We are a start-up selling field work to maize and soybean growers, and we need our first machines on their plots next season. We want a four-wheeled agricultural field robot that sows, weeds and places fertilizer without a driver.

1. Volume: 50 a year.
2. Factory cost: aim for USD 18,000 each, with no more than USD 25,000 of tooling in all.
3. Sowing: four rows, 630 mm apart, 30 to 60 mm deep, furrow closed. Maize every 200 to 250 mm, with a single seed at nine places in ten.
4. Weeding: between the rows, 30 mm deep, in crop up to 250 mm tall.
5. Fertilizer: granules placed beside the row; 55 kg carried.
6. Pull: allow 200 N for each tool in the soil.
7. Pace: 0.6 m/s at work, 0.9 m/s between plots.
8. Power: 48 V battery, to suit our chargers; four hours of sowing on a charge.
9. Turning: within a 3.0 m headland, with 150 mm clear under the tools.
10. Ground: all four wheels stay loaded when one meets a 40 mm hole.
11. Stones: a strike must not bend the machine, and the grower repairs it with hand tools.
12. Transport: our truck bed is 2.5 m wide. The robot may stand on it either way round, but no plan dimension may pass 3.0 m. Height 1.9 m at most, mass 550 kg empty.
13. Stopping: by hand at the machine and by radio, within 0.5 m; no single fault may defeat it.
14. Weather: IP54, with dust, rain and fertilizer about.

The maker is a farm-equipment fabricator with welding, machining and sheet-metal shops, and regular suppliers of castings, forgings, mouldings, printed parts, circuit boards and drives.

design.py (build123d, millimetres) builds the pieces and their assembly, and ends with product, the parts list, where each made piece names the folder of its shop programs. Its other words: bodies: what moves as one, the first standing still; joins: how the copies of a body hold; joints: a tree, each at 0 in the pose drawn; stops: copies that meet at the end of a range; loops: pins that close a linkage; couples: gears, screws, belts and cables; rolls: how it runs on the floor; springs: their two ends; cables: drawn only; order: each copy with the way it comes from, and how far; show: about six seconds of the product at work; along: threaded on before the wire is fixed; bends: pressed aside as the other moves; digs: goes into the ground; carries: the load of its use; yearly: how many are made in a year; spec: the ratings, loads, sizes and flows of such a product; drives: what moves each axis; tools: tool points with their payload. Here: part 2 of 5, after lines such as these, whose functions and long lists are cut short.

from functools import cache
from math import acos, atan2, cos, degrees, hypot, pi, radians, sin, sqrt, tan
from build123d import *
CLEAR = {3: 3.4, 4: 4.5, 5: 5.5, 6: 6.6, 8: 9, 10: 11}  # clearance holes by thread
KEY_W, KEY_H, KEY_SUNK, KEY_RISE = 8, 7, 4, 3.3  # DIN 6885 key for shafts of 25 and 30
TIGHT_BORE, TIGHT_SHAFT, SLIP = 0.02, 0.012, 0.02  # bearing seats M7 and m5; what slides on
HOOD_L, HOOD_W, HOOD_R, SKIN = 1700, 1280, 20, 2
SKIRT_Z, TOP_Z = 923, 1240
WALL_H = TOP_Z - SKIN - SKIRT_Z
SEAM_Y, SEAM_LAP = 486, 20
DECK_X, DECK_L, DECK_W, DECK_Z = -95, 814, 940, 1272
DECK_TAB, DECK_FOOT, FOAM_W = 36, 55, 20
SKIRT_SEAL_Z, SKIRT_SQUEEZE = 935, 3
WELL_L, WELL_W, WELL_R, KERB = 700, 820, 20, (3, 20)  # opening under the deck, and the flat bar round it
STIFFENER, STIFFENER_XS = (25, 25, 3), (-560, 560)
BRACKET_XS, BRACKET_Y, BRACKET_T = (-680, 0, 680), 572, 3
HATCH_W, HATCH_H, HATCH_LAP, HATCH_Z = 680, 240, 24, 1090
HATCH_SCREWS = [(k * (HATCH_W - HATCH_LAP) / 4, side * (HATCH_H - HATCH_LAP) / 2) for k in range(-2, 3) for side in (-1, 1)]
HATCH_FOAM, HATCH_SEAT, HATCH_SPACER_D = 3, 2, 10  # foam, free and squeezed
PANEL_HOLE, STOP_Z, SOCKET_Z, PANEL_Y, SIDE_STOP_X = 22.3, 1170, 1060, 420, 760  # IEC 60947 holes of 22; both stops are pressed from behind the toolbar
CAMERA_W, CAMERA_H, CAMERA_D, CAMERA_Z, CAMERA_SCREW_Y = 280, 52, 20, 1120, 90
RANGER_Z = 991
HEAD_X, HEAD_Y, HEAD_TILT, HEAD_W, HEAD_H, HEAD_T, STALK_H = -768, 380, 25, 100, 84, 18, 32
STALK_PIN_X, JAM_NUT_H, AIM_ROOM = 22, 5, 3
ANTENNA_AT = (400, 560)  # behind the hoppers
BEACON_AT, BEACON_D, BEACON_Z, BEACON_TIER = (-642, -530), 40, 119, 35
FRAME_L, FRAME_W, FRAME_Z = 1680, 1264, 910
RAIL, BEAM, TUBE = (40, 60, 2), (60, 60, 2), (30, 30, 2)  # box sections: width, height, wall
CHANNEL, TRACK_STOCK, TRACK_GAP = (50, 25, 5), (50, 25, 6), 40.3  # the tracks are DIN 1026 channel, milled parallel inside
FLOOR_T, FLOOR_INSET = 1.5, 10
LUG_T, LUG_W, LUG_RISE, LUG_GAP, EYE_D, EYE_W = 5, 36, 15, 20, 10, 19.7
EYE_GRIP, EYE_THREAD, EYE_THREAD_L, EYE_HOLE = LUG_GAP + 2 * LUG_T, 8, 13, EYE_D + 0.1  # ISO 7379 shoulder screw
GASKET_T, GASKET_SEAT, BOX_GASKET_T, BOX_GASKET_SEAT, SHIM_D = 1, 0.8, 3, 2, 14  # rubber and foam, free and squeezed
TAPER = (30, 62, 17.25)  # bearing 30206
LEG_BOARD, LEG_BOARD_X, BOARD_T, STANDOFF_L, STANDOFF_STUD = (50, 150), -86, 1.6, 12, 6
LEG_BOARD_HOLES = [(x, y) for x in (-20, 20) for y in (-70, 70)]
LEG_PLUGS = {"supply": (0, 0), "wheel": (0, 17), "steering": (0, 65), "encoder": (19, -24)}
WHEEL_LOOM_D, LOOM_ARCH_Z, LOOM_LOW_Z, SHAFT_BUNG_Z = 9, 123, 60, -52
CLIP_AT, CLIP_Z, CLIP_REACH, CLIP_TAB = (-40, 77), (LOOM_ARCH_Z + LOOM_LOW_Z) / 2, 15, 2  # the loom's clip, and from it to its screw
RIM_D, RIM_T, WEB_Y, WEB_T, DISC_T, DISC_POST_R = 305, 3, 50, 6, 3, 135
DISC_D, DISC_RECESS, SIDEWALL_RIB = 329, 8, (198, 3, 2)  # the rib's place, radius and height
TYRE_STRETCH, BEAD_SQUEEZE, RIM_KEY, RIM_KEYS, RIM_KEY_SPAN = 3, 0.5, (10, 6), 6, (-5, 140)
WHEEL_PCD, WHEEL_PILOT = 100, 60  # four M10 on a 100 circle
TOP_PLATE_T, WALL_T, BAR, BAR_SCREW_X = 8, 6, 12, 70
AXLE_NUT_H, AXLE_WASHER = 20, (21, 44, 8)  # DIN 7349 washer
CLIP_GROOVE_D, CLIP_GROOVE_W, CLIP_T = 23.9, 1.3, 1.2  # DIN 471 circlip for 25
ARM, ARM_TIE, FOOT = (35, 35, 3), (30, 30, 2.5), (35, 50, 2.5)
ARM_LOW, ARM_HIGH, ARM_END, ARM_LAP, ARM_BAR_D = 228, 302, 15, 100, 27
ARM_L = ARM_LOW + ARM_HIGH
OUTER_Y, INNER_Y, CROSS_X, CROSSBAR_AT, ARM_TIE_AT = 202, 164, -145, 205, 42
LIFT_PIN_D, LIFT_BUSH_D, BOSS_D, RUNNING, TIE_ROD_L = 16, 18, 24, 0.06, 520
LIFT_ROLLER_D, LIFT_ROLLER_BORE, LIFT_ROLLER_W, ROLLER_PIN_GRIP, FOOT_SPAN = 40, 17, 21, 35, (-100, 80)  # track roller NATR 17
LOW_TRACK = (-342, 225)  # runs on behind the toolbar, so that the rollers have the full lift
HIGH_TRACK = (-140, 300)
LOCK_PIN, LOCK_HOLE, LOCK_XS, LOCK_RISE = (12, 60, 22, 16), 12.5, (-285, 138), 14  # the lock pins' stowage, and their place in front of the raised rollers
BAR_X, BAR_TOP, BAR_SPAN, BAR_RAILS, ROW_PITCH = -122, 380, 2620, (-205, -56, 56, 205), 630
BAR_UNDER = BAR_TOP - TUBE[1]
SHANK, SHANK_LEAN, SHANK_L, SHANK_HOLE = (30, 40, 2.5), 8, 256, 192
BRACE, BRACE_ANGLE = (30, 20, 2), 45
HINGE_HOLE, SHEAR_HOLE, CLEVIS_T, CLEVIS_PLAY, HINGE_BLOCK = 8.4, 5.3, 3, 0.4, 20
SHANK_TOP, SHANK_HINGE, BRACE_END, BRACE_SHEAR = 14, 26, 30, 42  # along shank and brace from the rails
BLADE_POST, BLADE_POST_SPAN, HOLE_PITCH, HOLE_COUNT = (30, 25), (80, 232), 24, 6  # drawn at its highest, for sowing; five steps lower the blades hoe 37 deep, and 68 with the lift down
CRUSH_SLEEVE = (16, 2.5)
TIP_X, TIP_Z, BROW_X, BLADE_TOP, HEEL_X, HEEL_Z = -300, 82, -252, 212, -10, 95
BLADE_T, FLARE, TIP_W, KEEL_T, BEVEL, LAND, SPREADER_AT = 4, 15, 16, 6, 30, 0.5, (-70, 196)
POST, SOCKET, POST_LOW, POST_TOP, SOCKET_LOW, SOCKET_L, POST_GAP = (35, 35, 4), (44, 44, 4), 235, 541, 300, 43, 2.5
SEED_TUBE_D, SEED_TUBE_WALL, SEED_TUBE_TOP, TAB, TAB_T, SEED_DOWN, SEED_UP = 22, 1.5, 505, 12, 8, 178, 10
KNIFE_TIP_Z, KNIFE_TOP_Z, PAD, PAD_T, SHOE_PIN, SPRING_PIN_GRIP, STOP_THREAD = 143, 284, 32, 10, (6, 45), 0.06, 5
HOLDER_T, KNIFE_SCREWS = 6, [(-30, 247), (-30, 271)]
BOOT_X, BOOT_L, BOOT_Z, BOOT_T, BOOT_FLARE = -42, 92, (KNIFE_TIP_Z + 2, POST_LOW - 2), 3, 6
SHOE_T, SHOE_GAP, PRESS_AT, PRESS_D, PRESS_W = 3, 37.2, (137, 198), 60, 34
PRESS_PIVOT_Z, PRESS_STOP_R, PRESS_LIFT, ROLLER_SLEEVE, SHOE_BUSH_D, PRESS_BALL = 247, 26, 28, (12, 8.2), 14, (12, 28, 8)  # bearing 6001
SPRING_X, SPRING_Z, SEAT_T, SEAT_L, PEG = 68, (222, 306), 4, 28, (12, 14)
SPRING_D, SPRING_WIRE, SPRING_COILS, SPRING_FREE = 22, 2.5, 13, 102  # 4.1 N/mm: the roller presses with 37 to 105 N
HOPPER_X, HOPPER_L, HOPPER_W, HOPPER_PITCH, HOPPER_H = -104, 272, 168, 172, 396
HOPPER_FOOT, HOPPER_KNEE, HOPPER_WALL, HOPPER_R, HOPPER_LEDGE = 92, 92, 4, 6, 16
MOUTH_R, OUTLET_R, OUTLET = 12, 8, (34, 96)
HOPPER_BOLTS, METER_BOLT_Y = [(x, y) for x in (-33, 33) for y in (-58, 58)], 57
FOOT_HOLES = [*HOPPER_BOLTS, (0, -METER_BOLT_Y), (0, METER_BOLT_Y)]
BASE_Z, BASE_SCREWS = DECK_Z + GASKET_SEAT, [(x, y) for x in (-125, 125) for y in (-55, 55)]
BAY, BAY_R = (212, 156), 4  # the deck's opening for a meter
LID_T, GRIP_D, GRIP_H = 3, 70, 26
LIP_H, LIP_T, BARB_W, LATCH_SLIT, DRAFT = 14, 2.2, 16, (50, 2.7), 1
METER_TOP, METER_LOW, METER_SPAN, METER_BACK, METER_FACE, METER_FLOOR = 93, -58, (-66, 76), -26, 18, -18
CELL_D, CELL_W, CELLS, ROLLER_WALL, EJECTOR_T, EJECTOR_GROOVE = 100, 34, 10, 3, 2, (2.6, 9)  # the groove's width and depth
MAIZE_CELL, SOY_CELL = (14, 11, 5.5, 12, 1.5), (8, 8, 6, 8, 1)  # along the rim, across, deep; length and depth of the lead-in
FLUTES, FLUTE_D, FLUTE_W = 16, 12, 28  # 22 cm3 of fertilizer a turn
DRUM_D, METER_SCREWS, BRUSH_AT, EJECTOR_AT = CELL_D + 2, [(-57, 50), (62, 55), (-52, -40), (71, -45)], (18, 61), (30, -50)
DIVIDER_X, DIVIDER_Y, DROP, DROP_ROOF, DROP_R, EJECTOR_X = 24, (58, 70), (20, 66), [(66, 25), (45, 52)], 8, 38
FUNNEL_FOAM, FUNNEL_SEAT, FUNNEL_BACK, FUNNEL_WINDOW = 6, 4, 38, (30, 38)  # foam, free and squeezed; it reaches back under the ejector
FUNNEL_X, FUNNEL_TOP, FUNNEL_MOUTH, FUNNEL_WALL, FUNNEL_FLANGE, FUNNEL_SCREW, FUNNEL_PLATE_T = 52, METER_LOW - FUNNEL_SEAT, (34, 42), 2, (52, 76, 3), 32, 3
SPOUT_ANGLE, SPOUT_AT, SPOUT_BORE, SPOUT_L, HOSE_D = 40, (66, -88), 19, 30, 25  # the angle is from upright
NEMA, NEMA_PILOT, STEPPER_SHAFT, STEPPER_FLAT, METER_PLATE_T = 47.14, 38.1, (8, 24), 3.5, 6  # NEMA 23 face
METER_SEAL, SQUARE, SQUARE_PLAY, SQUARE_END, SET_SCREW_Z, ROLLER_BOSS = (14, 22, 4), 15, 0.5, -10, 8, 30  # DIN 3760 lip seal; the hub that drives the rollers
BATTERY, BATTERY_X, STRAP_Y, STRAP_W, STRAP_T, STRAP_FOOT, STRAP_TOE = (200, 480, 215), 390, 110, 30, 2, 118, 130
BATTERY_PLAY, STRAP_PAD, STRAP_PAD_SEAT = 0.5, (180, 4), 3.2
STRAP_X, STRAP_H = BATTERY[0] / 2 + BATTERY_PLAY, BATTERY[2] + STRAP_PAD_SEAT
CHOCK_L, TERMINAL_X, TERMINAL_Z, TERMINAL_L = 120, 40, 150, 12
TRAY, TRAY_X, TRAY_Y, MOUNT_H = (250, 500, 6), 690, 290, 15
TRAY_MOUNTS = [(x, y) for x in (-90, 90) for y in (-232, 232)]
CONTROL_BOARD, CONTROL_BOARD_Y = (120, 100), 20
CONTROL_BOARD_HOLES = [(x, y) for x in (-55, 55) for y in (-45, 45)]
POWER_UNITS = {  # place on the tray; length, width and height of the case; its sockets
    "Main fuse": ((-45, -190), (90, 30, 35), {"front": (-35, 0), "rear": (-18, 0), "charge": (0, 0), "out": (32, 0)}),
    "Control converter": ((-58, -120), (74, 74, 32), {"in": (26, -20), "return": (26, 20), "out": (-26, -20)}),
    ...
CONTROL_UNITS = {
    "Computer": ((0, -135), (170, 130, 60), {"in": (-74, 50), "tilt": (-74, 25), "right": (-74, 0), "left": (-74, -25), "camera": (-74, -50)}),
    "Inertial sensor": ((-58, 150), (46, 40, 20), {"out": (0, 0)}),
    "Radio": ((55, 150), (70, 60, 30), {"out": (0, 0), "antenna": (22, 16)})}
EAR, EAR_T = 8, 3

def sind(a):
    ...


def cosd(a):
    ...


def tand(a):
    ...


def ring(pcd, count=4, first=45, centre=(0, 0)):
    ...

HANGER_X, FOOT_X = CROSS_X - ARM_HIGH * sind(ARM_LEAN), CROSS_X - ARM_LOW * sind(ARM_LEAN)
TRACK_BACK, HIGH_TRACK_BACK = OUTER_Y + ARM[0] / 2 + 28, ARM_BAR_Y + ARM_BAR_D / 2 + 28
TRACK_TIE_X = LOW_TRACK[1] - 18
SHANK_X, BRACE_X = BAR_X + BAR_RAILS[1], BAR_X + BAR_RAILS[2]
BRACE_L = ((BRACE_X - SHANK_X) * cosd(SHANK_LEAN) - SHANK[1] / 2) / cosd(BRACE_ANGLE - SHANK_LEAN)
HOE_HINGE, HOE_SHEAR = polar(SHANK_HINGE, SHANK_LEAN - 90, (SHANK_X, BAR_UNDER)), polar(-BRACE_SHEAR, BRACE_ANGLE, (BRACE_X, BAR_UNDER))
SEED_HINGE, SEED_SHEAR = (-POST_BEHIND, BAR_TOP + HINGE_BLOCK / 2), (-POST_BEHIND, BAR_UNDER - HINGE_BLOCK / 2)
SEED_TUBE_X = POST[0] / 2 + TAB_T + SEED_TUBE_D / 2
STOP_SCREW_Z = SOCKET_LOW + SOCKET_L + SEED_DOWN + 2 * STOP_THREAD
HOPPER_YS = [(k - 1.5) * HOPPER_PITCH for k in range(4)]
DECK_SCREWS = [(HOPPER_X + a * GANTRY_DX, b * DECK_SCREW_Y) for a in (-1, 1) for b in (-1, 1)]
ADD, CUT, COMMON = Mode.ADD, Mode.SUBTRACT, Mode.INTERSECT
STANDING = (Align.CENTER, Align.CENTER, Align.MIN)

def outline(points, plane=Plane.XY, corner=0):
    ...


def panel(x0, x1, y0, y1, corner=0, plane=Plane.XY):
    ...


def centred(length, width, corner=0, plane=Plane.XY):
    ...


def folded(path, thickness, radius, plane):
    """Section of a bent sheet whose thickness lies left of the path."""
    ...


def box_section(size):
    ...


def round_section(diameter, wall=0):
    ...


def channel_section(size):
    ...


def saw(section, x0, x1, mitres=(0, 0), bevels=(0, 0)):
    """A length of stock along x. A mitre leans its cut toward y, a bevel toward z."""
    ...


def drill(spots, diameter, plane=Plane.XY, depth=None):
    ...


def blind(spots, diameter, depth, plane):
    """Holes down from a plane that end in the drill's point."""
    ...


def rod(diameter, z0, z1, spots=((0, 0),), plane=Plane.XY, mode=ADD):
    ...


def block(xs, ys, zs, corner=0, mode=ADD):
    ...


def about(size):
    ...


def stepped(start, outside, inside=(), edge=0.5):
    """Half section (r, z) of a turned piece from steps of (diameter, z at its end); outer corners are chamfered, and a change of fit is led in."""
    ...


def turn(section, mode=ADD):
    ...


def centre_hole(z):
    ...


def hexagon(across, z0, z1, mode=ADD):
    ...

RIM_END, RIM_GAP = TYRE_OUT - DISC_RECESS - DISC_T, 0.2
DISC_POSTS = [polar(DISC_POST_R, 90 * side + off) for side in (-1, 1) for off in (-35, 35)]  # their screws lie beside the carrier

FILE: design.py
def make_rim_key():  # six lie in the grooves of the tyre's base and drive it: 200 Nm press the rubber with 0.26 MPa
    with BuildPart() as key:
        saw(centred(*RIM_KEY, plane=Plane.YZ), *RIM_KEY_SPAN, bevels=(0, -45))
    return key.part


def make_rim_flange():  # the tyre's beads are nipped between this and the disc
    with BuildPart() as flange:
        rod(DISC_D, 0, DISC_T)
        drill([(0, 0)], RIM_D + 0.3)
    return flange.part


def make_wheel_web():
    with BuildPart() as web:
        rod(RIM_D - 2 * RIM_T - 0.4, 0, WEB_T)
        drill([(0, 0)], WHEEL_PILOT + 0.3)
        drill(ring(WHEEL_PCD), CLEAR[10])
        drill(DISC_POSTS, CLEAR[6])
    return web.part


def make_wheel_disc():
    with BuildPart() as disc:
        rod(DISC_D, 0, DISC_T)
    return disc.part


DISC_POST_L = RIM_END - WEB_Y - WEB_T


def make_disc_post():
    with BuildPart() as post:
        rod(16, 0, DISC_POST_L)
        blind([(0, 0)], 6, 18, Plane.YX)
    return post.part


# Scissor lift

def make_outer_arm():
    with BuildPart() as arm:
        saw(box_section(ARM), -ARM_END, ARM_L + ARM_END)
        drill([(0, 0)], LIFT_BUSH_D, Plane.XZ)
        drill([(ARM_HIGH, 0)], BOSS_D + 0.25, Plane.XZ)
        drill([(ARM_L, 0)], LIFT_ROLLER_BORE, Plane.XZ)
    return arm.part


def make_inner_arm():
    with BuildPart() as arm:
        saw(box_section(ARM), -ARM_END, ARM_LOW + ARM_END + ARM_LAP)
        drill([(0, 0)], LIFT_BUSH_D, Plane.XZ)
        drill([(ARM_LOW, 0)], BOSS_D + 0.25, Plane.XZ)
    return arm.part


def make_arm_boss():  # welded through an arm where it bends most, and dressed flush
    with BuildPart() as boss:
        saw(round_section(BOSS_D, (BOSS_D - LIFT_BUSH_D) / 2), *about(ARM[0]))
    return boss.part


def make_arm_bar():  # 2 under the inner arm's bore; it lies against the outer wall and is welded round the mouth
    with BuildPart() as bar:
        saw(round_section(ARM_BAR_D), ARM_LOW + ARM_END, ARM_L + ARM_END)
        drill([(ARM_L, 0)], LIFT_ROLLER_BORE, Plane.XZ)
    return bar.part


def make_crossbar():
    with BuildPart() as bar:
        saw(box_section(ARM_TIE), *about(2 * OUTER_Y - ARM[0]))
    return bar.part


def make_arm_tie():
    with BuildPart() as tie:
        saw(box_section(ARM_TIE), *about(2 * INNER_Y - ARM[0]))
    return tie.part


def make_lift_foot():
    with BuildPart() as foot:
        saw(box_section(FOOT), *FOOT_SPAN)
        drill([(0, 0)], LIFT_BUSH_D, Plane.XZ)
    return foot.part


def make_foot_tie():
    with BuildPart() as tie:
        saw(box_section(TUBE), *about(2 * OUTER_Y - FOOT[0]))
    return tie.part


def roller_track(span):
    saw(channel_section(TRACK_STOCK), *span)
    block(span, about(TRACK_GAP), (CHANNEL[2], CHANNEL[1]), mode=CUT)


def make_low_track():
    with BuildPart() as track:
        roller_track(LOW_TRACK)
        drill([(TRACK_TIE_X, 0)], CLEAR[10])
        drill([(FOOT_X, 0)], 25)
        drill([(x, LOCK_RISE) for x in LOCK_XS], LOCK_HOLE, Plane.XZ)
    return track.part


def make_high_track():
    with BuildPart() as track:
        roller_track(HIGH_TRACK)
    return track.part


def make_track_tie():
    with BuildPart() as tie:
        saw(box_section(TUBE), *about(2 * (TRACK_BACK - CHANNEL[2])))
    return tie.part


PIN_GRIP = OUTER_Y - INNER_Y + ARM[0] + 0.4
LIFT_PIN = stepped(-PIN_GRIP - 18, [(10, -PIN_GRIP), (LIFT_PIN_D - RUNNING, 0), (24, 4)])
ROLLER_PIN = stepped(-ROLLER_PIN_GRIP, [(LIFT_ROLLER_BORE - SLIP, LIFT_ROLLER_W)], edge=1)


def make_lift_pin():
    with BuildPart() as pin:
        turn(LIFT_PIN)
        centre_hole(LIFT_PIN[0][1])
        block(about(26), about(3), (2, 4), mode=CUT)  # screwdriver slot
    return pin.part


def make_roller_pin():
    with BuildPart() as pin:
        turn(ROLLER_PIN)
    return pin.part


# Toolbar, hoeing blades and seed units

def make_outer_rail():
    with BuildPart() as rail:
        saw(box_section(TUBE), *about(BAR_SPAN - TUBE[0]), mitres=(-45, 45))
    return rail.part


def make_inner_rail():
    with BuildPart() as rail:
        saw(box_section(TUBE), *about(BAR_SPAN - 2 * TUBE[0]))
    return rail.part


def make_toolbar_end():
    with BuildPart() as end:
        saw(box_section(TUBE), BAR_RAILS[0], BAR_RAILS[3], mitres=(-45, 45))
    return end.part


SHANK_HOLES = [SHANK_HOLE + k * HOLE_PITCH for k in range(3)]  # the lowest serves the deepest setting


def make_shank():
    with BuildPart() as shank:
        saw(box_section(SHANK), SHANK_TOP, SHANK_L)
        drill([(SHANK_HINGE, 0)], HINGE_HOLE, Plane.XZ)
        drill([(x, 0) for x in SHANK_HOLES], CRUSH_SLEEVE[0] + 0.25)
    return shank.part


def make_crush_sleeve():
    with BuildPart() as sleeve:
        saw(round_section(*CRUSH_SLEEVE), *about(SHANK[1]))
    return sleeve.part


def make_brace():
    with BuildPart() as brace:
        saw(box_section(BRACE), -BRACE_L, -BRACE_END, bevels=(BRACE_ANGLE - SHANK_LEAN, 0))
        drill([(-BRACE_SHEAR, 0)], SHEAR_HOLE, Plane.XZ)
    return brace.part


def make_hoe_cheek():  # two of them tie the inner rails and take a hoe's hinge bolt and shear bolt
    front, back, top, web = SHANK_X + TUBE[0] / 2, BRACE_X - TUBE[0] / 2, BAR_TOP - 2 * TUBE[2], BAR_UNDER - 4
    (x, z), (u, v) = HOE_HINGE, HOE_SHEAR
    with BuildPart() as cheek:
        corners = [(front, top), (front, BAR_UNDER), (front - TUBE[0], BAR_UNDER), (x - 14, z - 14), (x + 16, z - 14), (x + 24, web),
                   (u - 12, web), (u - 12, v - 4), (u, v - 17), (back + TUBE[0], BAR_UNDER), (back, BAR_UNDER), (back, top)]
        extrude(outline(corners, Plane.XZ, 2), CLEVIS_T / 2, both=True)
        drill([HOE_HINGE], HINGE_HOLE, Plane.XZ)
        drill([HOE_SHEAR], SHEAR_HOLE, Plane.XZ)
    return cheek.part


def make_blade_post():
    with BuildPart() as post:
        saw(centred(*BLADE_POST, plane=Plane.YZ), *BLADE_POST_SPAN)
        drill([(SHANK_HOLES[1] - k * HOLE_PITCH, 0) for k in range(HOLE_COUNT)], 10)
    return post.part


NOSE_ANGLE, NOSE_L = degrees(atan2(BLADE_TOP - TIP_Z, BROW_X - TIP_X)), hypot(BLADE_TOP - TIP_Z, BROW_X - TIP_X)
WING_L, WING_BROW = (HEEL_X - TIP_X) / cosd(FLARE), (BROW_X - TIP_X) / cosd(FLARE)
WING_EDGE = [(0, 0), (WING_L, HEEL_Z - TIP_Z)]


def make_left_wing():
    with BuildPart() as wing:
        extrude(outline([*WING_EDGE, (WING_L, BLADE_TOP - TIP_Z), (WING_BROW, BLADE_TOP - TIP_Z)]), BLADE_T)
        rise = degrees(atan2(HEEL_Z - TIP_Z, WING_L))
        split(bisect_by=Plane((0, 0, BLADE_T - LAND), z_dir=(-sind(rise) * sind(BEVEL), cosd(rise) * sind(BEVEL), cosd(BEVEL))))  # cutting edge
    return wing.part


def make_right_wing():
    left = make_left_wing()
    with BuildPart() as wing:
        add(left)
        mirror(about=Plane.XY.offset(BLADE_T / 2), mode=Mode.REPLACE)
    return wing.part


def make_blade_nose():
    with BuildPart() as nose:
        top = TIP_W / 2 + (BROW_X - TIP_X) * tand(FLARE)
        half = [(-10, 2), (0, TIP_W / 2), (NOSE_L, top)]
        extrude(outline(half + [(x, -y) for x, y in half[::-1]]), BLADE_T)
    return nose.part


def post_front(z):
    """The x of the blade post's front face at a height."""
    return SHANK_X + (BAR_UNDER - z) * tand(SHANK_LEAN) - (SHANK[1] / 2 + BLADE_POST[1]) / cosd(SHANK_LEAN)


def nose_back(z):
    return TIP_X + (z - TIP_Z) / tand(NOSE_ANGLE)


def make_blade_keel():
    with BuildPart() as keel:
        corners = [(nose_back(100), 100), (post_front(120), 120), (post_front(226), 226), (post_front(BLADE_TOP) - 28, BLADE_TOP), (BROW_X, BLADE_TOP)]
        extrude(outline(corners, Plane.XZ), KEEL_T / 2, both=True)
    return keel.part


def make_spreader():
    with BuildPart() as spreader:
        half = TIP_W / 2 + (SPREADER_AT[0] - TIP_X) * tand(FLARE) - BLADE_T / cosd(FLARE)
        saw(round_section(12), -half, half, mitres=(-FLARE, FLARE))
    return spreader.part


CLAMP_Z = SOCKET_LOW + SOCKET_L / 2


def rail_block(hole):
    saw(centred(HINGE_BLOCK, HINGE_BLOCK, plane=Plane.YZ), *about(SOCKET[0] - CLEVIS_PLAY))
    drill([(0, 0)], hole, Plane.YZ)


def make_hinge_block():  # on the rear rail
    with BuildPart() as hinge:
        rail_block(HINGE_HOLE)
    return hinge.part


def make_shear_block():  # under the rear rail
    with BuildPart() as shear:
        rail_block(SHEAR_HOLE)
    return shear.part


def make_socket_cheek():  # two of them reach round the rear rail, from the socket to its hinge bolt and shear bolt
    (x, z), half, eye = SEED_HINGE, SOCKET[0] / 2, HINGE_BLOCK / 2 - 1
    throat, jaw = x + TUBE[0] / 2 + 1, BAR_UNDER - 2.5
    with BuildPart() as cheek:
        corners = [(half, SOCKET_LOW), (half, SOCKET_LOW + SOCKET_L), (half - 10, BAR_TOP), (-10, z + eye), (x - eye, z + eye), (x - eye, z - eye), (throat, z - eye),
                   (throat, jaw), (x - eye, jaw), (x - eye, SEED_SHEAR[1] - eye), (-half, SOCKET_LOW)]
        extrude(outline(corners, Plane.XZ), CLEVIS_T / 2, both=True)
        fillet(cheek.edges().filter_by(Axis.Y).filter_by(lambda e: e.center().X < x and e.center().Z > BAR_TOP), eye - 1)
        fillet(cheek.edges().filter_by(Axis.Y).filter_by(lambda e: abs(e.center().X - throat) < 0.01), 3)
        drill([SEED_HINGE], HINGE_HOLE, Plane.XZ)
        drill([SEED_SHEAR], SHEAR_HOLE, Plane.XZ)
        drill([(0, CLAMP_Z)], CLEAR[10], Plane.XZ)
    return cheek.part


def make_socket():
    with BuildPart() as socket:
        saw(box_section(SOCKET), *about(SOCKET_L))
        drill([(0, 0)], CLEAR[10], Plane.XZ.offset(-SOCKET[0] / 2), 2 * SOCKET[2])
    return socket.part


def make_clamp_pad():  # on the socket's cheek; it takes the clamp screw
    with BuildPart() as pad:
        extrude(centred(PAD, PAD), PAD_T)
        drill([(0, 0)], 10)
    return pad.part


def make_seed_post():  # for hoeing the lift is raised, the stop screw undone and the hose pulled off; the post drops out, and the rows pass under the sockets
    with BuildPart() as post:
        saw(box_section(POST), POST_LOW, POST_TOP)
        drill([(POST_TOP - 16 - k * HOLE_PITCH, 0) for k in range(HOLE_COUNT + 1)], 9, Plane.XY.offset(POST[1] / 2), 2 * POST[2])
        drill([(STOP_SCREW_Z, 0)], STOP_THREAD, Plane.XZ.offset(-POST[0] / 2), 2 * POST[2])  # a thumb screw's head is the lower stop
        drill([(PRESS_PIVOT_Z + PRESS_STOP_R, 0)], SHOE_PIN[0], Plane.XZ)
        drill([(PRESS_PIVOT_Z, 0)], SHOE_BUSH_D, Plane.XZ)
    return post.part


def make_seed_tube():  # it ends above the soil and drops the seed between the boot's cheeks
    with BuildPart() as tube:
        saw(round_section(SEED_TUBE_D, SEED_TUBE_WALL), POST_LOW, SEED_TUBE_TOP)
    return tube.part


def make_seed_tab():  # carries the seed tube; the upper one stops the post under the socket
    with BuildPart() as tab:
        extrude(centred(TAB, TAB), TAB_T)
    return tab.part


def make_shoe():  # two of them form the press roller's trailing arm
    with BuildPart() as shoe:
        (x, z), head, under, over, ear = PRESS_AT, PRESS_PIVOT_Z + PRESS_STOP_R + 9, 204, 230, 275
        corners = [(-12, head), (-12, POST_LOW), (46, under), (x - 37, under), (x - 20, z - 14), (x + 20, z - 14), (x + 20, ear), (x - 20, ear), (x - 20, over), (54, over), (18, head)]
        extrude(outline(corners, Plane.XZ, 4), SHOE_T / 2, both=True)
        drill([PRESS_AT, (0, PRESS_PIVOT_Z)], 8.4, Plane.XZ)
        with BuildSketch(Plane.XZ):  # the ends of this slot stop the arm on its pin
            play = degrees(0.2 / PRESS_STOP_R)
            with BuildLine() as track:
                CenterArc((0, PRESS_PIVOT_Z), PRESS_STOP_R, 90 - PRESS_LIFT + play, PRESS_LIFT - 2 * play)
            SlotArc(track.edge(), SHOE_PIN[0] + 0.4)
        extrude(amount=SHOE_T, both=True, mode=CUT)
    return shoe.part


def make_shoe_tie():  # joins the shoes and seats the spring
    with BuildPart() as tie:
        extrude(centred(SEAT_L, SHOE_GAP), SEAT_T)
        drill([(0, 0)], PEG[0] + 0.2)
    return tie.part


def make_spring_seat():  # saddled on the seed tube
    with BuildPart() as seat:
        block((SEED_TUBE_X + 6 - SPRING_X, SEAT_L / 2), about(SPRING_D + 4), (0, SEAT_T), 2)
        drill([(SEED_TUBE_X - SPRING_X, 0)], SEED_TUBE_D)
        drill([(0, 0)], PEG[0] + 0.2)
    return seat.part


def make_spring_peg():  # plug-welded from behind its seat
    with BuildPart() as peg:
        saw(round_section(PEG[0]), 0, PEG[1])
    return peg.part


def make_press_spring():
    with BuildPart() as spring:
        rod(SPRING_D, 0, SPRING_Z[1] - SPRING_Z[0])
        drill([(0, 0)], SPRING_D - 2 * SPRING_WIRE)
    return spring.part


KNIFE_EDGE = [(-62, KNIFE_TIP_Z), (-44, KNIFE_TOP_Z)]


def make_knife_holder():
    with BuildPart() as holder:
        extrude(panel(-41, -POST[0] / 2, POST_LOW, KNIFE_TOP_Z), HOLDER_T)
        drill(KNIFE_SCREWS, 6)
    return holder.part


def make_knife():  # opens the seed furrow; with its cheeks it is changed as one, by two screws
    with BuildPart() as knife:
        back, under, heel = -POST[0] / 2 - 1, POST_LOW - 1, SEED_TUBE_X - SEED_TUBE_D / 2 - 2
        extrude(outline([*KNIFE_EDGE, (back, KNIFE_TOP_Z), (back, under), (heel, under), (heel, KNIFE_TIP_Z + 6)]), BLADE_T)
        fillet(knife.edges().filter_by(Axis.Z).sort_by_distance((back, under, 0))[0], 2)
        drill(KNIFE_SCREWS, CLEAR[6])
        (x0, z0), (x1, z1) = KNIFE_EDGE
        lean = degrees(atan2(x1 - x0, z1 - z0))
        split(bisect_by=Plane((x0, z0, LAND), z_dir=(cosd(lean) * sind(BEVEL), -sind(lean) * sind(BEVEL), -cosd(BEVEL))))
    return knife.part


def make_boot_cheek():  # two of them widen the knife's slit to 29 and hold it open for the seed
    with BuildPart() as cheek:
        extrude(panel(0, BOOT_L, *BOOT_Z, plane=Plane.XZ), BOOT_T / 2, both=True)
        fillet(cheek.edges().filter_by(Axis.Y).group_by(Axis.X)[-1], 4)
    return cheek.part


PRESS_SEAT_D, PRESS_SEAT_Z = PRESS_BALL[1] - 0.08, PRESS_W / 2 - PRESS_BALL[2]
PRESS_ROLLER = stepped(-PRESS_W / 2, [(PRESS_D, PRESS_W / 2)], [(PRESS_SEAT_D, -PRESS_SEAT_Z), (24, PRESS_SEAT_Z), (PRESS_SEAT_D, PRESS_W / 2)], 0.8)
SLEEVE_SECTION = stepped(-SHOE_GAP / 2, [(ROLLER_SLEEVE[0] - 2 * SLIP, SHOE_GAP / 2)], [(ROLLER_SLEEVE[1], SHOE_GAP / 2)], 0.3)


def make_press_roller():
    with BuildPart() as roller:
        turn(PRESS_ROLLER)
    return roller.part


def make_roller_sleeve():  # clamped between the shoes: one carries the roller's bearings, one turns in the post's bushes
    with BuildPart() as sleeve:
        turn(SLEEVE_SECTION)
    return sleeve.part


# Hood and deck

def hood_side():
    path = [(HOOD_L / 2, SEAM_Y - HOOD_W / 2), (HOOD_L / 2, 0), (-HOOD_L / 2, 0), (-HOOD_L / 2, SEAM_Y - HOOD_W / 2)]
    extrude(folded(path, SKIN, HOOD_R - SKIN, Plane.XY), WALL_H)


def make_left_side():
    with BuildPart() as side:
        hood_side()
    return side.part


def make_right_side():
    with BuildPart() as side:
        hood_side()
        drill([(SIDE_STOP_X, STOP_Z - SKIRT_Z)], PANEL_HOLE, Plane.XZ)
    return side.part


def make_front_panel():
    with BuildPart() as front:
        extrude(panel(*about(2 * (SEAM_Y + SEAM_LAP)), SKIRT_Z, TOP_Z - SKIN), SKIN)
        drill([(0, CAMERA_Z), (0, RANGER_Z)], 16.3)
        drill([(-CAMERA_SCREW_Y, CAMERA_Z), (CAMERA_SCREW_Y, CAMERA_Z)], CLEAR[5])
    return front.part


def make_rear_panel():
    with BuildPart() as rear:
        extrude(panel(*about(2 * (SEAM_Y + SEAM_LAP)), SKIRT_Z, TOP_Z - SKIN), SKIN)
        block(about(HATCH_W - 2 * HATCH_LAP), [HATCH_Z + z for z in about(HATCH_H - 2 * HATCH_LAP)], (0, SKIN), 12, CUT)
        drill([(y, HATCH_Z + z) for y, z in HATCH_SCREWS], CLINCH[5][0])
        drill([(-PANEL_Y, STOP_Z), (PANEL_Y, STOP_Z), (PANEL_Y, SOCKET_Z)], PANEL_HOLE)
    return rear.part


def make_hatch():
    with BuildPart() as hatch:
        extrude(centred(HATCH_W, HATCH_H, 15), SKIN)
        drill(HATCH_SCREWS, CLEAR[5])
    return hatch.part


def make_hatch_gasket():
    with BuildPart() as gasket:
        extrude(centred(HATCH_W, HATCH_H, 15), HATCH_FOAM)
        extrude(centred(HATCH_W - 2 * HATCH_LAP, HATCH_H - 2 * HATCH_LAP, 12), HATCH_FOAM, mode=CUT)
        drill(HATCH_SCREWS, HATCH_SPACER_D - 0.4)
    return gasket.part


def hood_top(keep):
    """The top is wider than a sheet: its halves are butt-welded across the deck's middle"""
    extrude(centred(HOOD_L, HOOD_W, HOOD_R), SKIN)
    block([DECK_X + x for x in about(WELL_L)], about(WELL_W), (0, SKIN), WELL_R, CUT)
    split(bisect_by=Plane.YZ.offset(DECK_X), keep=keep)


def make_front_top():
    with BuildPart() as top:
        hood_top(Keep.BOTTOM)
        drill([(HEAD_X, -HEAD_Y), (HEAD_X, HEAD_Y)], 12.3)
        drill([(HEAD_X + STALK_PIN_X, -HEAD_Y), (HEAD_X + STALK_PIN_X, HEAD_Y)], 3.3)
        drill([BEACON_AT], 16.3)
    return top.part


def make_rear_top():
    with BuildPart() as top:
        hood_top(Keep.TOP)
        drill([ANTENNA_AT], 16.3)
    return top.part


def make_kerb():  # two halves, seam-welded round the well, keep the roof's water out of it
    with BuildPart() as kerb:
        path = [(0, -WELL_W / 2), (-WELL_L / 2, -WELL_W / 2), (-WELL_L / 2, WELL_W / 2), (0, WELL_W / 2)]
        extrude(folded(path, KERB[0], WELL_R, Plane.XY), KERB[1], dir=(0, 0, 1))
    return kerb.part


def make_stiffener():
    with BuildPart() as angle:
        width, height, wall = STIFFENER
        saw(outline([(0, 0), (width, 0), (width, wall), (wall, wall), (wall, height), (0, height)], Plane.YZ), *about(HOOD_W - 4 * SKIN))
    return angle.part


def make_hood_bracket():
    with BuildPart() as bracket:
        reach = HOOD_W / 2 - SKIN - BRACKET_Y
        extrude(folded([(-15, 0), (reach, 0), (reach, 40)], BRACKET_T, BRACKET_T, Plane.YZ), 25, both=True)
        drill([(0, 0)], CLINCH[6][0])
    return bracket.part


DECK_H = DECK_Z - TOP_Z


def make_deck():
    with BuildPart() as deck:
        flat = DECK_W - 4 * SKIN
        half = [(DECK_L / 2 + DECK_FOOT, SKIN - DECK_H), (DECK_L / 2, SKIN - DECK_H), (DECK_L / 2, 0)]
        extrude(folded(half + [(-x, z) for x, z in half[::-1]], SKIN, SKIN, Plane.XZ), flat / 2, both=True)
        skirt = folded([(DECK_W / 2, 1 - DECK_H), (DECK_W / 2, 0), (-DECK_W / 2, 0), (-DECK_W / 2, 1 - DECK_H)], SKIN, SKIN, Plane.YZ)
        for x in (-DECK_L / 2 + 3 * SKIN, DECK_L / 2 - 3 * SKIN - DECK_TAB):  # short skirts; the air inlet lies between them
            extrude(Pos(x, 0, 0) * skirt, DECK_TAB)
        for y in HOPPER_YS:
            block([HOPPER_X - DECK_X + x for x in about(BAY[0])], [y + v for v in about(BAY[1])], (-SKIN, 0), BAY_R, CUT)
            drill([(HOPPER_X - DECK_X + u, y + v) for u, v in BASE_SCREWS], CLEAR[5])
        drill([(x - DECK_X, y) for x, y in DECK_SCREWS], CLEAR[5])
    return deck.part


def make_air_filter():  # as squeezed under the deck
    with BuildPart() as strip:
        extrude(panel(*about(DECK_L - 4 * SKIN), 0, DECK_H - SKIN, plane=Plane.XZ), FOAM_W / 2, both=True)
    return strip.part


def make_skirt_seal():  # foam tape round the frame, built up at the corners; the hood squeezes it by a third
    with BuildPart() as tape:
        extrude(centred(HOOD_L - 2 * SKIN, HOOD_W - 2 * SKIN, HOOD_R - SKIN), FOAM_W)
        block(about(FRAME_L - 2 * SKIRT_SQUEEZE), about(FRAME_W - 2 * SKIRT_SQUEEZE), (0, FOAM_W), mode=CUT)
        with Locations(*[(x, 0) for x in about(HOOD_L - 2 * SKIN)]):
            Box(2 * SKIN, 2 * (SEAM_Y + SEAM_LAP), FOAM_W, align=STANDING, mode=CUT)
    return tape.part

def make_deck_seal():  # as squeezed under the deck
    with BuildPart() as strip:
        extrude(panel(*about(DECK_W - 4 * SKIN - 2 * FOAM_W), 0, DECK_H - SKIN, plane=Plane.XZ), FOAM_W / 2, both=True)
    return strip.part


STALK = stepped(-14, [(12, 0), (60, 5), (16, STALK_H - JAM_NUT_H - AIM_ROOM), (10, STALK_H + 11)], [(5, STALK_H + 11)], 1)


def make_stalk():  # the head is aimed on its stud and locked by a jam nut
    with BuildPart() as stalk:
        turn(STALK)
        drill([(STALK_PIN_X, 0)], 3)
    return stalk.part


# Hoppers and meters

def hopper_body(inset):
    """The hopper's outside, or with an inset the room in it."""
    slope = degrees(atan2(HOPPER_KNEE, (HOPPER_L - HOPPER_FOOT) / 2))
    foot, knee = HOPPER_FOOT / 2 - inset * tand(slope / 2), HOPPER_KNEE + inset * tand((90 - slope) / 2)
    half = [(foot, inset), (HOPPER_L / 2 - inset, knee), (HOPPER_L / 2 - inset, HOPPER_H - inset)]
    with BuildPart() as body:
        extrude(outline(half + [(-x, z) for x, z in half[::-1]], Plane.XZ), HOPPER_W / 2 - inset, both=True)
        fillet(body.edges().filter_by(Axis.Y).group_by(Axis.Z)[1], 40 - inset)
        fillet(body.edges().filter_by(lambda e: not (abs(e.center().Y) < 1 and HOPPER_KNEE / 2 < e.center().Z < 2 * HOPPER_KNEE)), HOPPER_R - inset)
    return body.part


MOUTH = (HOPPER_L - 2 * HOPPER_LEDGE, HOPPER_W - 2 * HOPPER_LEDGE)


def make_hopper():
    outside, room = hopper_body(0), hopper_body(HOPPER_WALL)
    with BuildPart() as hopper:
        add(outside)
        add(room, mode=CUT)
        block(about(MOUTH[0]), about(MOUTH[1]), (HOPPER_H - 2 * HOPPER_WALL, HOPPER_H), MOUTH_R, CUT)
        block(about(OUTLET[0]), about(OUTLET[1]), (0, 2 * HOPPER_WALL), OUTLET_R, CUT)
        rod(CLEAR[6], 0, 2 * HOPPER_WALL, FOOT_HOLES, mode=CUT)
    return hopper.part


def make_hopper_gasket():
    with BuildPart() as gasket:
        extrude(centred(HOPPER_FOOT - HOPPER_R, HOPPER_W - 2 * HOPPER_R, HOPPER_R), GASKET_T)
        block(about(OUTLET[0]), about(OUTLET[1]), (0, GASKET_T), OUTLET_R, CUT)
        drill(FOOT_HOLES, CLEAR[6])
    return gasket.part


def make_hopper_base():  # hopper, base and meter lift off as one, to be poured out, cleared or given another roller
    with BuildPart() as base:
        extrude(centred(HOPPER_L, HOPPER_W, 3), SKIN)
        block(about(OUTLET[0]), about(OUTLET[1]), (0, SKIN), OUTLET_R, CUT)
        drill(HOPPER_BOLTS, CLINCH[6][0])
        drill(FOOT_HOLES[-2:], CLEAR[6])
        drill(BASE_SCREWS, CLEAR[5])
    return base.part


def make_base_gasket():
    with BuildPart() as gasket:
        extrude(centred(HOPPER_L, HOPPER_W, 3), GASKET_T)
        extrude(centred(*BAY, BAY_R), GASKET_T, mode=CUT)
        drill(BASE_SCREWS, CLEAR[5])
    return gasket.part


LIP = (MOUTH[0] - 1, MOUTH[1] - 1)


def latch_slit(side):
    """Narrows inward, so that its side core draws."""
    width, height = LATCH_SLIT
    with BuildPart() as slit:
        loft([panel(*about(width - 2 * less), less - height, -0.3 - less, plane=Plane.YZ.offset(side * (LIP[0] / 2 + x))) for x, less in ((2, 0), (-4, 0.2))])
    return slit.part


def make_lid():
    slits = {side: latch_slit(side) for side in (-1, 1)}
    with BuildPart() as lid:
        extrude(centred(HOPPER_L - 2, HOPPER_W - 1, HOPPER_R), LID_T)
        with Locations((0, 0, LID_T)):
            Cone(GRIP_D / 2, GRIP_D / 2 - GRIP_H * tand(DRAFT), GRIP_H, align=STANDING)
        fillet(lid.edges().group_by(Axis.Z)[-1], 8)
        hollow = GRIP_D / 2 - LID_T
        revolve(outline([(0, 0), (hollow, 0), (hollow - (GRIP_H - 3) * tand(DRAFT), GRIP_H - 3), (hollow - 3.5, GRIP_H), (0, GRIP_H)], Plane.XZ), Axis.Z, mode=CUT)
        extrude(centred(*LIP, MOUTH_R), -LIP_H, taper=DRAFT)  # lip
        extrude(centred(LIP[0] - 2 * LIP_T, LIP[1] - 2 * LIP_T, MOUTH_R - LIP_T), -LIP_H, taper=-DRAFT, mode=CUT)
        roots = lid.edges().filter_by(lambda e: abs(e.center().Z) < 0.01 and GRIP_D / 2 < abs(e.center().X) + abs(e.center().Y) and abs(e.center().X) < LIP[0] / 2 - 1 and abs(e.center().Y) < LIP[1] / 2 - 1)
        fillet(roots, 1)
        for side in (-1, 1):  # under a slit the lip springs like a bridge; its barb catches 0.7 under the ledge
            x = side * (LIP[0] / 2 - 0.5)
            barb = [(x, 0.9 - HOPPER_WALL), (x + side * 1.7, -HOPPER_WALL - 0.8), (x, -11)]
            extrude(outline(barb, Plane.XZ), BARB_W / 2, both=True)
            add(slits[side], mode=CUT)
    return lid.part


# Seed lies on the roller's rising side and its top; past the brush it falls through a passage that is nowhere narrower than a kernel is long.
METER_OUTLINE = [(METER_SPAN[0], METER_TOP), (METER_SPAN[0], METER_LOW + 14), (METER_SPAN[0] + 14, METER_LOW), (METER_SPAN[1], METER_LOW), (METER_SPAN[1], METER_TOP)]
RUN_OUT = 20  # the pocket goes on past the housing's top and bottom
CHUTE_X = OUTLET[1] / 2 + RUN_OUT * (OUTLET[1] / 2 - DIVIDER_X) / (METER_TOP - DIVIDER_Y[1])
POCKET = [(-OUTLET[1] / 2, METER_TOP + RUN_OUT), (-OUTLET[1] / 2, 0), (DROP[0], -CELL_D / 4), (DROP[0], METER_LOW - RUN_OUT), (DROP[1], METER_LOW - RUN_OUT),
          *DROP_ROOF, *((DIVIDER_X, y) for y in DIVIDER_Y), (CHUTE_X, METER_TOP + RUN_OUT)]
METER_SCREW_DEPTH, METER_BOLT_DEPTH = 15, 22


def meter_pocket():
    with BuildSketch(Plane.XY.offset(METER_FLOOR)) as pocket:
        Polygon(*POCKET, align=None)
        fillet([pocket.vertices().sort_by_distance(corner)[0] for corner in DROP_ROOF], DROP_R)
        Circle(DRUM_D / 2)
    return pocket.sketch


def make_meter_housing():
    with BuildPart() as housing:
        extrude(outline(METER_OUTLINE, Plane.XY.offset(METER_BACK)), METER_FACE - METER_BACK)
        extrude(meter_pocket(), METER_FACE - METER_FLOOR, mode=CUT)
        drill([(0, 0)], 6)  # the change rollers are stowed on its back
        blind(METER_SCREWS, 4, METER_SCREW_DEPTH, Plane.XY.offset(METER_FACE))
        blind([(-METER_BOLT_Y, 0), (METER_BOLT_Y, 0)], 6, METER_BOLT_DEPTH, Plane((0, METER_TOP, 0), (1, 0, 0), (0, 1, 0)))
    return housing.part


def roller_body(band):
    """A cup, shut toward the motor, with a square socket that seats on the hub; its rim is thick behind the band of cells, and grooved for the ejector."""
    width, depth = EJECTOR_GROOVE
    rod(CELL_D, 0, CELL_W)
    rod(CELL_D - 2 * ROLLER_WALL, ROLLER_WALL, CELL_W, mode=CUT)
    revolve(panel(CELL_D / 2 - depth - ROLLER_WALL, CELL_D / 2, *(CELL_W / 2 + z for z in about(band + 2 * ROLLER_WALL)), plane=Plane.XZ), Axis.Z)
    rod(ROLLER_BOSS, 0, CELL_W)
    revolve(panel(CELL_D / 2 - depth, CELL_D, *(CELL_W / 2 + z for z in about(width)), plane=Plane.XZ), Axis.Z, mode=CUT)
    bore = SQUARE + SQUARE_PLAY
    extrude(centred(bore, bore), CELL_W / 2 - SQUARE_END, mode=CUT)
    drill([(0, 0)], CLEAR[6])  # for the stowing screw
    loft([centred(bore + 2, bore + 2), centred(bore, bore, plane=Plane.XY.offset(1))], mode=CUT)  # lead-in


JOURNAL_END, METER_HUB_DEPTH = METER_FACE + METER_SEAL[2], STEPPER_SHAFT[1] - 1
METER_HUB = stepped(SQUARE_END, [(1.5 * SQUARE, CELL_W / 2), (METER_SEAL[0], JOURNAL_END)])


def make_meter_hub():  # set-screwed on the stepper's flat; its square drives the roller, its journal runs in the seal, and its bore is blind
    with BuildPart() as hub:
        turn(METER_HUB)
        block(about(SQUARE), about(SQUARE), (SQUARE_END, JOURNAL_END), mode=COMMON)
        blind([(0, 0)], STEPPER_SHAFT[0], METER_HUB_DEPTH, Plane.XY.offset(JOURNAL_END))
        rod(4, 0, SQUARE / 2, [(0, SET_SCREW_Z)], Plane.YZ, CUT)
    return hub.part


def cells(length, width, depth, lead, lead_depth):
    """The roller turns anticlockwise; a ramp ahead of each cell leads the seed into it."""
    def rim(y):
        return sqrt((CELL_D / 2) ** 2 - y ** 2)
    back, front, ramp, floor = -length / 2, length / 2, length / 2 + lead, CELL_D / 2 - depth
    with BuildSketch(Plane.XY.offset((CELL_W - width) / 2)) as pockets:
        with PolarLocations(0, CELLS):
            Polygon((floor, back), (CELL_D / 2 + 2, back), (CELL_D / 2 + 2, ramp), (rim(ramp), ramp), (rim(front) - lead_depth, front), (floor, front), align=None)
    extrude(pockets.sketch, width, mode=CUT)


def make_cell_roller():  # for maize; 27 rpm sets a kernel every 230 at full speed
    with BuildPart() as roller:
        roller_body(MAIZE_CELL[1])
        cells(*MAIZE_CELL)
    return roller.part


def make_soybean_roller():
    with BuildPart() as roller:
        roller_body(SOY_CELL[1])
        cells(*SOY_CELL)
    return roller.part


def make_fertilizer_roller():  # fertilizer is placed in a pass of its own, with the robot set 70 to the side of the rows
    with BuildPart() as roller:
        roller_body(FLUTE_W)
        rod(FLUTE_D, *(CELL_W / 2 + z for z in about(FLUTE_W)), ring(CELL_D, FLUTES, 0), mode=CUT)
    return roller.part


def make_ejector():  # its fin runs in the roller's groove and lifts out what has not fallen
    root, back = CELL_D / 2 - EJECTOR_GROOVE[1] + 0.4, DROP[0] + 0.3
    shape = [(back, METER_LOW), (EJECTOR_X, METER_LOW), (root + 0.8, -8), (back, -8)]
    with BuildPart() as ejector:
        extrude(outline(shape, Plane.XY.offset(METER_FLOOR + 0.5)), METER_FACE - METER_FLOOR - 0.5)
        rod(DRUM_D, METER_FLOOR, METER_FACE, mode=CUT)
        with BuildSketch(Plane.XY.offset(-EJECTOR_T / 2)):
            Polygon(*shape, align=None)
            Circle(root, mode=CUT)
        extrude(amount=EJECTOR_T)
        drill([EJECTOR_AT], 3.2, Plane.XY.offset(METER_FACE))  # for a screw that cuts its own thread
    return ejector.part


SPOUT = Plane((*SPOUT_AT, 0), x_dir=(0, 0, 1), z_dir=(sind(SPOUT_ANGLE), -cosd(SPOUT_ANGLE), 0))
FUNNEL = Plane((FUNNEL_X, FUNNEL_TOP, 0), x_dir=(0, 0, 1), z_dir=(0, -1, 0))
FUNNEL_SCREWS = [(x, 0) for x in about(2 * FUNNEL_SCREW)]


def funnel_body(mouth, diameter, mode):
    with BuildSketch(FUNNEL) as top:
        RectangleRounded(mouth[1], mouth[0], 6)
    with BuildSketch(SPOUT) as neck:
        Circle(diameter / 2)
    loft([top.sketch, neck.sketch], mode=mode)
    rod(diameter, 0, SPOUT_L, plane=SPOUT, mode=mode)


def make_hose_tail():  # a funnel without a ledge; it stays in the robot with its hose when the meter is lifted off
    with BuildPart() as tail:
        extrude(panel(*about(FUNNEL_FLANGE[1]), -FUNNEL_FLANGE[0] / 2, FUNNEL_BACK, 5, FUNNEL), FUNNEL_FLANGE[2])
        funnel_body([side + 2 * FUNNEL_WALL for side in FUNNEL_MOUTH], SEED_TUBE_D, ADD)
        funnel_body(FUNNEL_MOUTH, SPOUT_BORE, CUT)
        drill(FUNNEL_SCREWS, CLEAR[4], FUNNEL)
    return tail.part


def make_funnel_gasket():  # stuck on the funnel; the meter lands on it, so that no dust gets into the bay
    with BuildPart() as gasket:
        block((METER_BACK, -METER_BACK), (FUNNEL_X - METER_SPAN[1], FUNNEL_BACK), (-FUNNEL_FOAM, 0), 3)
        block(about(FUNNEL_WINDOW[1]), about(FUNNEL_WINDOW[0]), (-FUNNEL_FOAM, 0), 3, CUT)
    return gasket.part


STEPPER_SCREWS, PILOT_RECESS_D = ring(NEMA * sqrt(2)), NEMA_PILOT + 0.1


def make_meter_plate():  # it parts the stepper from the seed's chamber, and carries the seal
    with BuildPart() as plate:
        extrude(outline(METER_OUTLINE, corner=3), METER_PLATE_T)
        drill([(0, 0)], METER_SEAL[1])
        rod(PILOT_RECESS_D, METER_SEAL[2], METER_PLATE_T, mode=CUT)
        drill([*METER_SCREWS, BRUSH_AT, EJECTOR_AT], CLEAR[4])
        drill(STEPPER_SCREWS, 4)
    return plate.part


# Supply and controls

def make_strap():
    with BuildPart() as strap:
        x, z, toe = STRAP_X, STRAP_H, STRAP_TOE
        path = [(-toe, 0), (-x, 0), (-x, z), (x, z), (x, 0), (toe, 0)]
        extrude(folded(path, STRAP_T, STRAP_T, Plane.XZ), STRAP_W / 2, both=True)
        drill([(-STRAP_FOOT, 0), (STRAP_FOOT, 0)], CLEAR[6])
    return strap.part


def make_strap_pad():
    with BuildPart() as pad:
        extrude(centred(STRAP_PAD[0], STRAP_W), STRAP_PAD[1])
    return pad.part


def make_chock():
    with BuildPart() as chock:
        saw(centred(BAR, BAR, plane=Plane.YZ), *about(CHOCK_L))
    return chock.part


def ears(units):
    return [(x + side * (size[0] / 2 + EAR), y) for (x, y), size, sockets in units.values() for side in (-1, 1)]


CONTROL_BOARD_SPOTS = [(x, CONTROL_BOARD_Y + y) for x, y in CONTROL_BOARD_HOLES]


def tray(units):
    extrude(centred(*TRAY[:2], 10), TRAY[2])
    drill(TRAY_MOUNTS, CLEAR[6])
    drill(ears(units), 5)


def make_power_tray():
    with BuildPart() as plate:
        tray(POWER_UNITS)
    return plate.part


def make_control_tray():
    with BuildPart() as plate:
        tray(CONTROL_UNITS)
        drill(CONTROL_BOARD_SPOTS, 3)
    return plate.part


def make_leg_board():
    with BuildPart() as board:
        extrude(centred(*LEG_BOARD), BOARD_T)
        drill(LEG_BOARD_HOLES, 3.2)
        drill([(x, LEG_PLUGS[name][1] - 3.2) for name in ("supply", "wheel") for x in (-13.7, 13.7)], 3)  # the power plugs' pegs
    return board.part


def make_control_board():
    with BuildPart() as board:
        extrude(centred(*CONTROL_BOARD), BOARD_T)
        drill(CONTROL_BOARD_HOLES, 3.2)
    return board.part


# Standard parts

CAP_HEAD = {4: (7, 3), 5: (8.5, 4), 6: (10, 5), 8: (13, 6), 10: (16, 8)}  # across, key
BUTTON_HEAD = {3: (5.7, 2), 5: (9.5, 3), 6: (10.5, 4), 8: (14, 5)}
ACROSS = {5: 8, 8: 13, 10: 16, 12: 18, 16: 24, 20: 30, 22: 27}
NYLOCK = {5: (4.7, 6.2), 8: (6.8, 9.2), 10: (8.4, 11.4), 20: (14, AXLE_NUT_H)}  # metal, overall
CLINCH = {5: (6.4, 8.7, 2), 6: (8.7, 11, 4)}  # shank, body, height


@cache
def make_cap_screw(d, length):
    with BuildPart() as screw:
        rod(d, -length, 0)
        rod(CAP_HEAD[d][0], 0, d)
        hexagon(CAP_HEAD[d][1], 0.45 * d, d, CUT)
    return screw.part


@cache
def make_button_screw(d, length):
    head, key = BUTTON_HEAD[d]
    with BuildPart() as screw:
        turn([(0, -length), (d / 2, -length), (d / 2, 0), (head / 2, 0), (head / 2, 0.08 * d), (0.45 * head, 0.22 * d), (0.2 * head, 0.55 * d), (0, 0.55 * d)])
        hexagon(key, 0.2 * d, d, CUT)
    return screw.part


def make_tapping_screw():
    with BuildPart() as screw:
        turn([(0, -16), (0.4, -16), (2.1, -12.6), (2.1, 0), (4, 0), (4, 2), (2.6, 3.5), (0, 3.5)])
    return screw.part


def make_shoulder_screw():
    with BuildPart() as screw:
        rod(EYE_THREAD, -EYE_GRIP - EYE_THREAD_L, -EYE_GRIP)
        rod(EYE_D - SLIP, -EYE_GRIP, 0)
        rod(16, 0, 7)
        hexagon(5, 3, 7, CUT)
    return screw.part


def make_thumb_screw(d, length):
    with BuildPart() as screw:
        turn(stepped(-length, [(d, 0), (4 * d, d - 1)]))
    return screw.part


@cache
def make_bolt(d, length):
    with BuildPart() as bolt:
        rod(d, -length, 0)
        hexagon(ACROSS[d], 0, {5: 3.5, 8: 5.3, 10: 6.4}[d])
    return bolt.part


@cache
def make_nut(d, height):
    with BuildPart() as nut:
        hexagon(ACROSS[d], 0, height)
        drill([(0, 0)], d)
    return nut.part


@cache
def make_lock_nut(d):
    with BuildPart() as nut:
        hexagon(ACROSS[d], 0, NYLOCK[d][0])
        rod(0.85 * ACROSS[d], *NYLOCK[d])
        drill([(0, 0)], d)
    return nut.part


@cache
def make_slotted_nut():
    with BuildPart() as nut:
        rod(45, 0, 7)
        drill([(0, 0)], 30)
        with PolarLocations(22.5, 4):
            Box(4, 5, 7, align=STANDING, mode=CUT)
    return nut.part


@cache
def make_ring(bore, outside, height):
    """A washer, seal, magnet ring or bearing ring."""
    with BuildPart() as part:
        rod(outside, 0, height)
        drill([(0, 0)], bore)
    return part.part


@cache
def make_clinch_nut(d):
    shank, body, height = CLINCH[d]
    with BuildPart() as nut:
        rod(shank, -0.9, 0)
        rod(body, 0, height)
        drill([(0, 0)], d)
    return nut.part


def make_circlip():
    with BuildPart() as clip:
        rod(31, 0, CLIP_T)
        drill([(0, 0)], CLIP_GROOVE_D)
        block((-16, 0), about(2), (0, CLIP_T), mode=CUT)
    return clip.part


def make_round(d, z0, z1):
    """A dowel or a threaded rod."""
    with BuildPart() as pin:
        rod(d, z0, z1)
    return pin.part


def make_spring_pin():
    with BuildPart() as pin:
        turn(stepped(0, [(SHOE_PIN[0] + SPRING_PIN_GRIP, SHOE_PIN[1])], [(SHOE_PIN[0] / 2, SHOE_PIN[1])]))
    return pin.part


def make_lock_pin():  # its two balls spring out under the track
    d, length, head, height = LOCK_PIN
    with BuildPart() as pin:
        turn(stepped(-length, [(d, 0), (head, height)]))
        with Locations(*[(x, 0, 7.5 - length) for x in about(d - 1.5)]):
            Sphere(2)
    return pin.part


def make_key(length):
    with BuildPart() as key:
        with BuildSketch(Plane.YZ):
            SlotOverall(length, KEY_W, rotation=90)
        extrude(amount=KEY_H)
    return key.part


def make_bush(bore, outside, length, flange, thickness):
    with BuildPart() as bush:
        rod(outside, -length, 0)
        rod(flange, 0, thickness)
        drill([(0, 0)], bore)
    return bush.part


def make_cone():
    with BuildPart() as cone:
        turn([(TAPER[0] / 2, 0), (21, 0), (27.5, 2), (24, 16), (TAPER[0] / 2, 16)])
    return cone.part


def make_cup():
    with BuildPart() as cup:
        turn([(27.25, 3.25), (TAPER[1] / 2, 3.25), (TAPER[1] / 2, TAPER[2]), (23.75, TAPER[2])])
    return cup.part


def make_gland():
    with BuildPart() as gland:
        rod(16, -8, 0)
        hexagon(19, 0, 3.5)
        turn([(0, 3.5), (7.6, 3.5), (7.6, 5.5), (10.6, 5.5), (10.6, 19), (7.6, 25), (0, 25)])
        drill([(0, 0)], 10.4)
    return gland.part


def make_standoff():
    with BuildPart() as standoff:
        hexagon(5.5, 0, STANDOFF_L)
        rod(3, -STANDOFF_STUD, 0)
        rod(3, STANDOFF_L - 7, STANDOFF_L, mode=CUT)
    return standoff.part


def make_mount():
    with BuildPart() as mount:
        rod(20, 0, MOUNT_H)
        rod(6, 0, 7, mode=CUT)
        rod(6, MOUNT_H - 7, MOUNT_H, mode=CUT)
    return mount.part


def make_hose_grommet():  # its membrane stretches round the slanted hose
    with BuildPart() as grommet:
        rod(2 * HOSE_D, -FLOOR_T, 0)
        rod(2 * HOSE_D + 8, 0, 1.5)
        rod(HOSE_D + 0.6, -40, 40, plane=Plane((0, 0, -FLOOR_T), z_dir=(0, -sind(SPOUT_ANGLE), cosd(SPOUT_ANGLE))), mode=CUT)
    return grommet.part


def make_bung(bore, cable, offset=0):
    with BuildPart() as bung:
        rod(bore + 0.6, -12, 0)
        drill([(offset, 0)], cable + 0.2)
    return bung.part


def make_loom_clip():  # band and rubber lining as one
    with BuildPart() as clip:
        rod(WHEEL_LOOM_D + 5, *about(9))
        block((0, CLIP_REACH + 5), about(CLIP_TAB), about(9))
        drill([(0, 0)], WHEEL_LOOM_D + 0.2)
        drill([(CLIP_REACH, 0)], CLEAR[4], Plane.XZ.offset(CLIP_TAB), 4 * CLIP_TAB)
    return clip.part


def make_set_screw():
    with BuildPart() as screw:
        rod(4, -4, 0)
        hexagon(2, -1.5, 0, CUT)
    return screw.part


def make_plug(bore, flange):
    with BuildPart() as plug:
        rod(bore - 4, -8, 0)
        for z in (-8, -5, -2):  # ribs, which the tube's bore bends back
            rod(bore + 1.2, z, z + 1)
        rod(flange, 0, 2)
    return plug.part
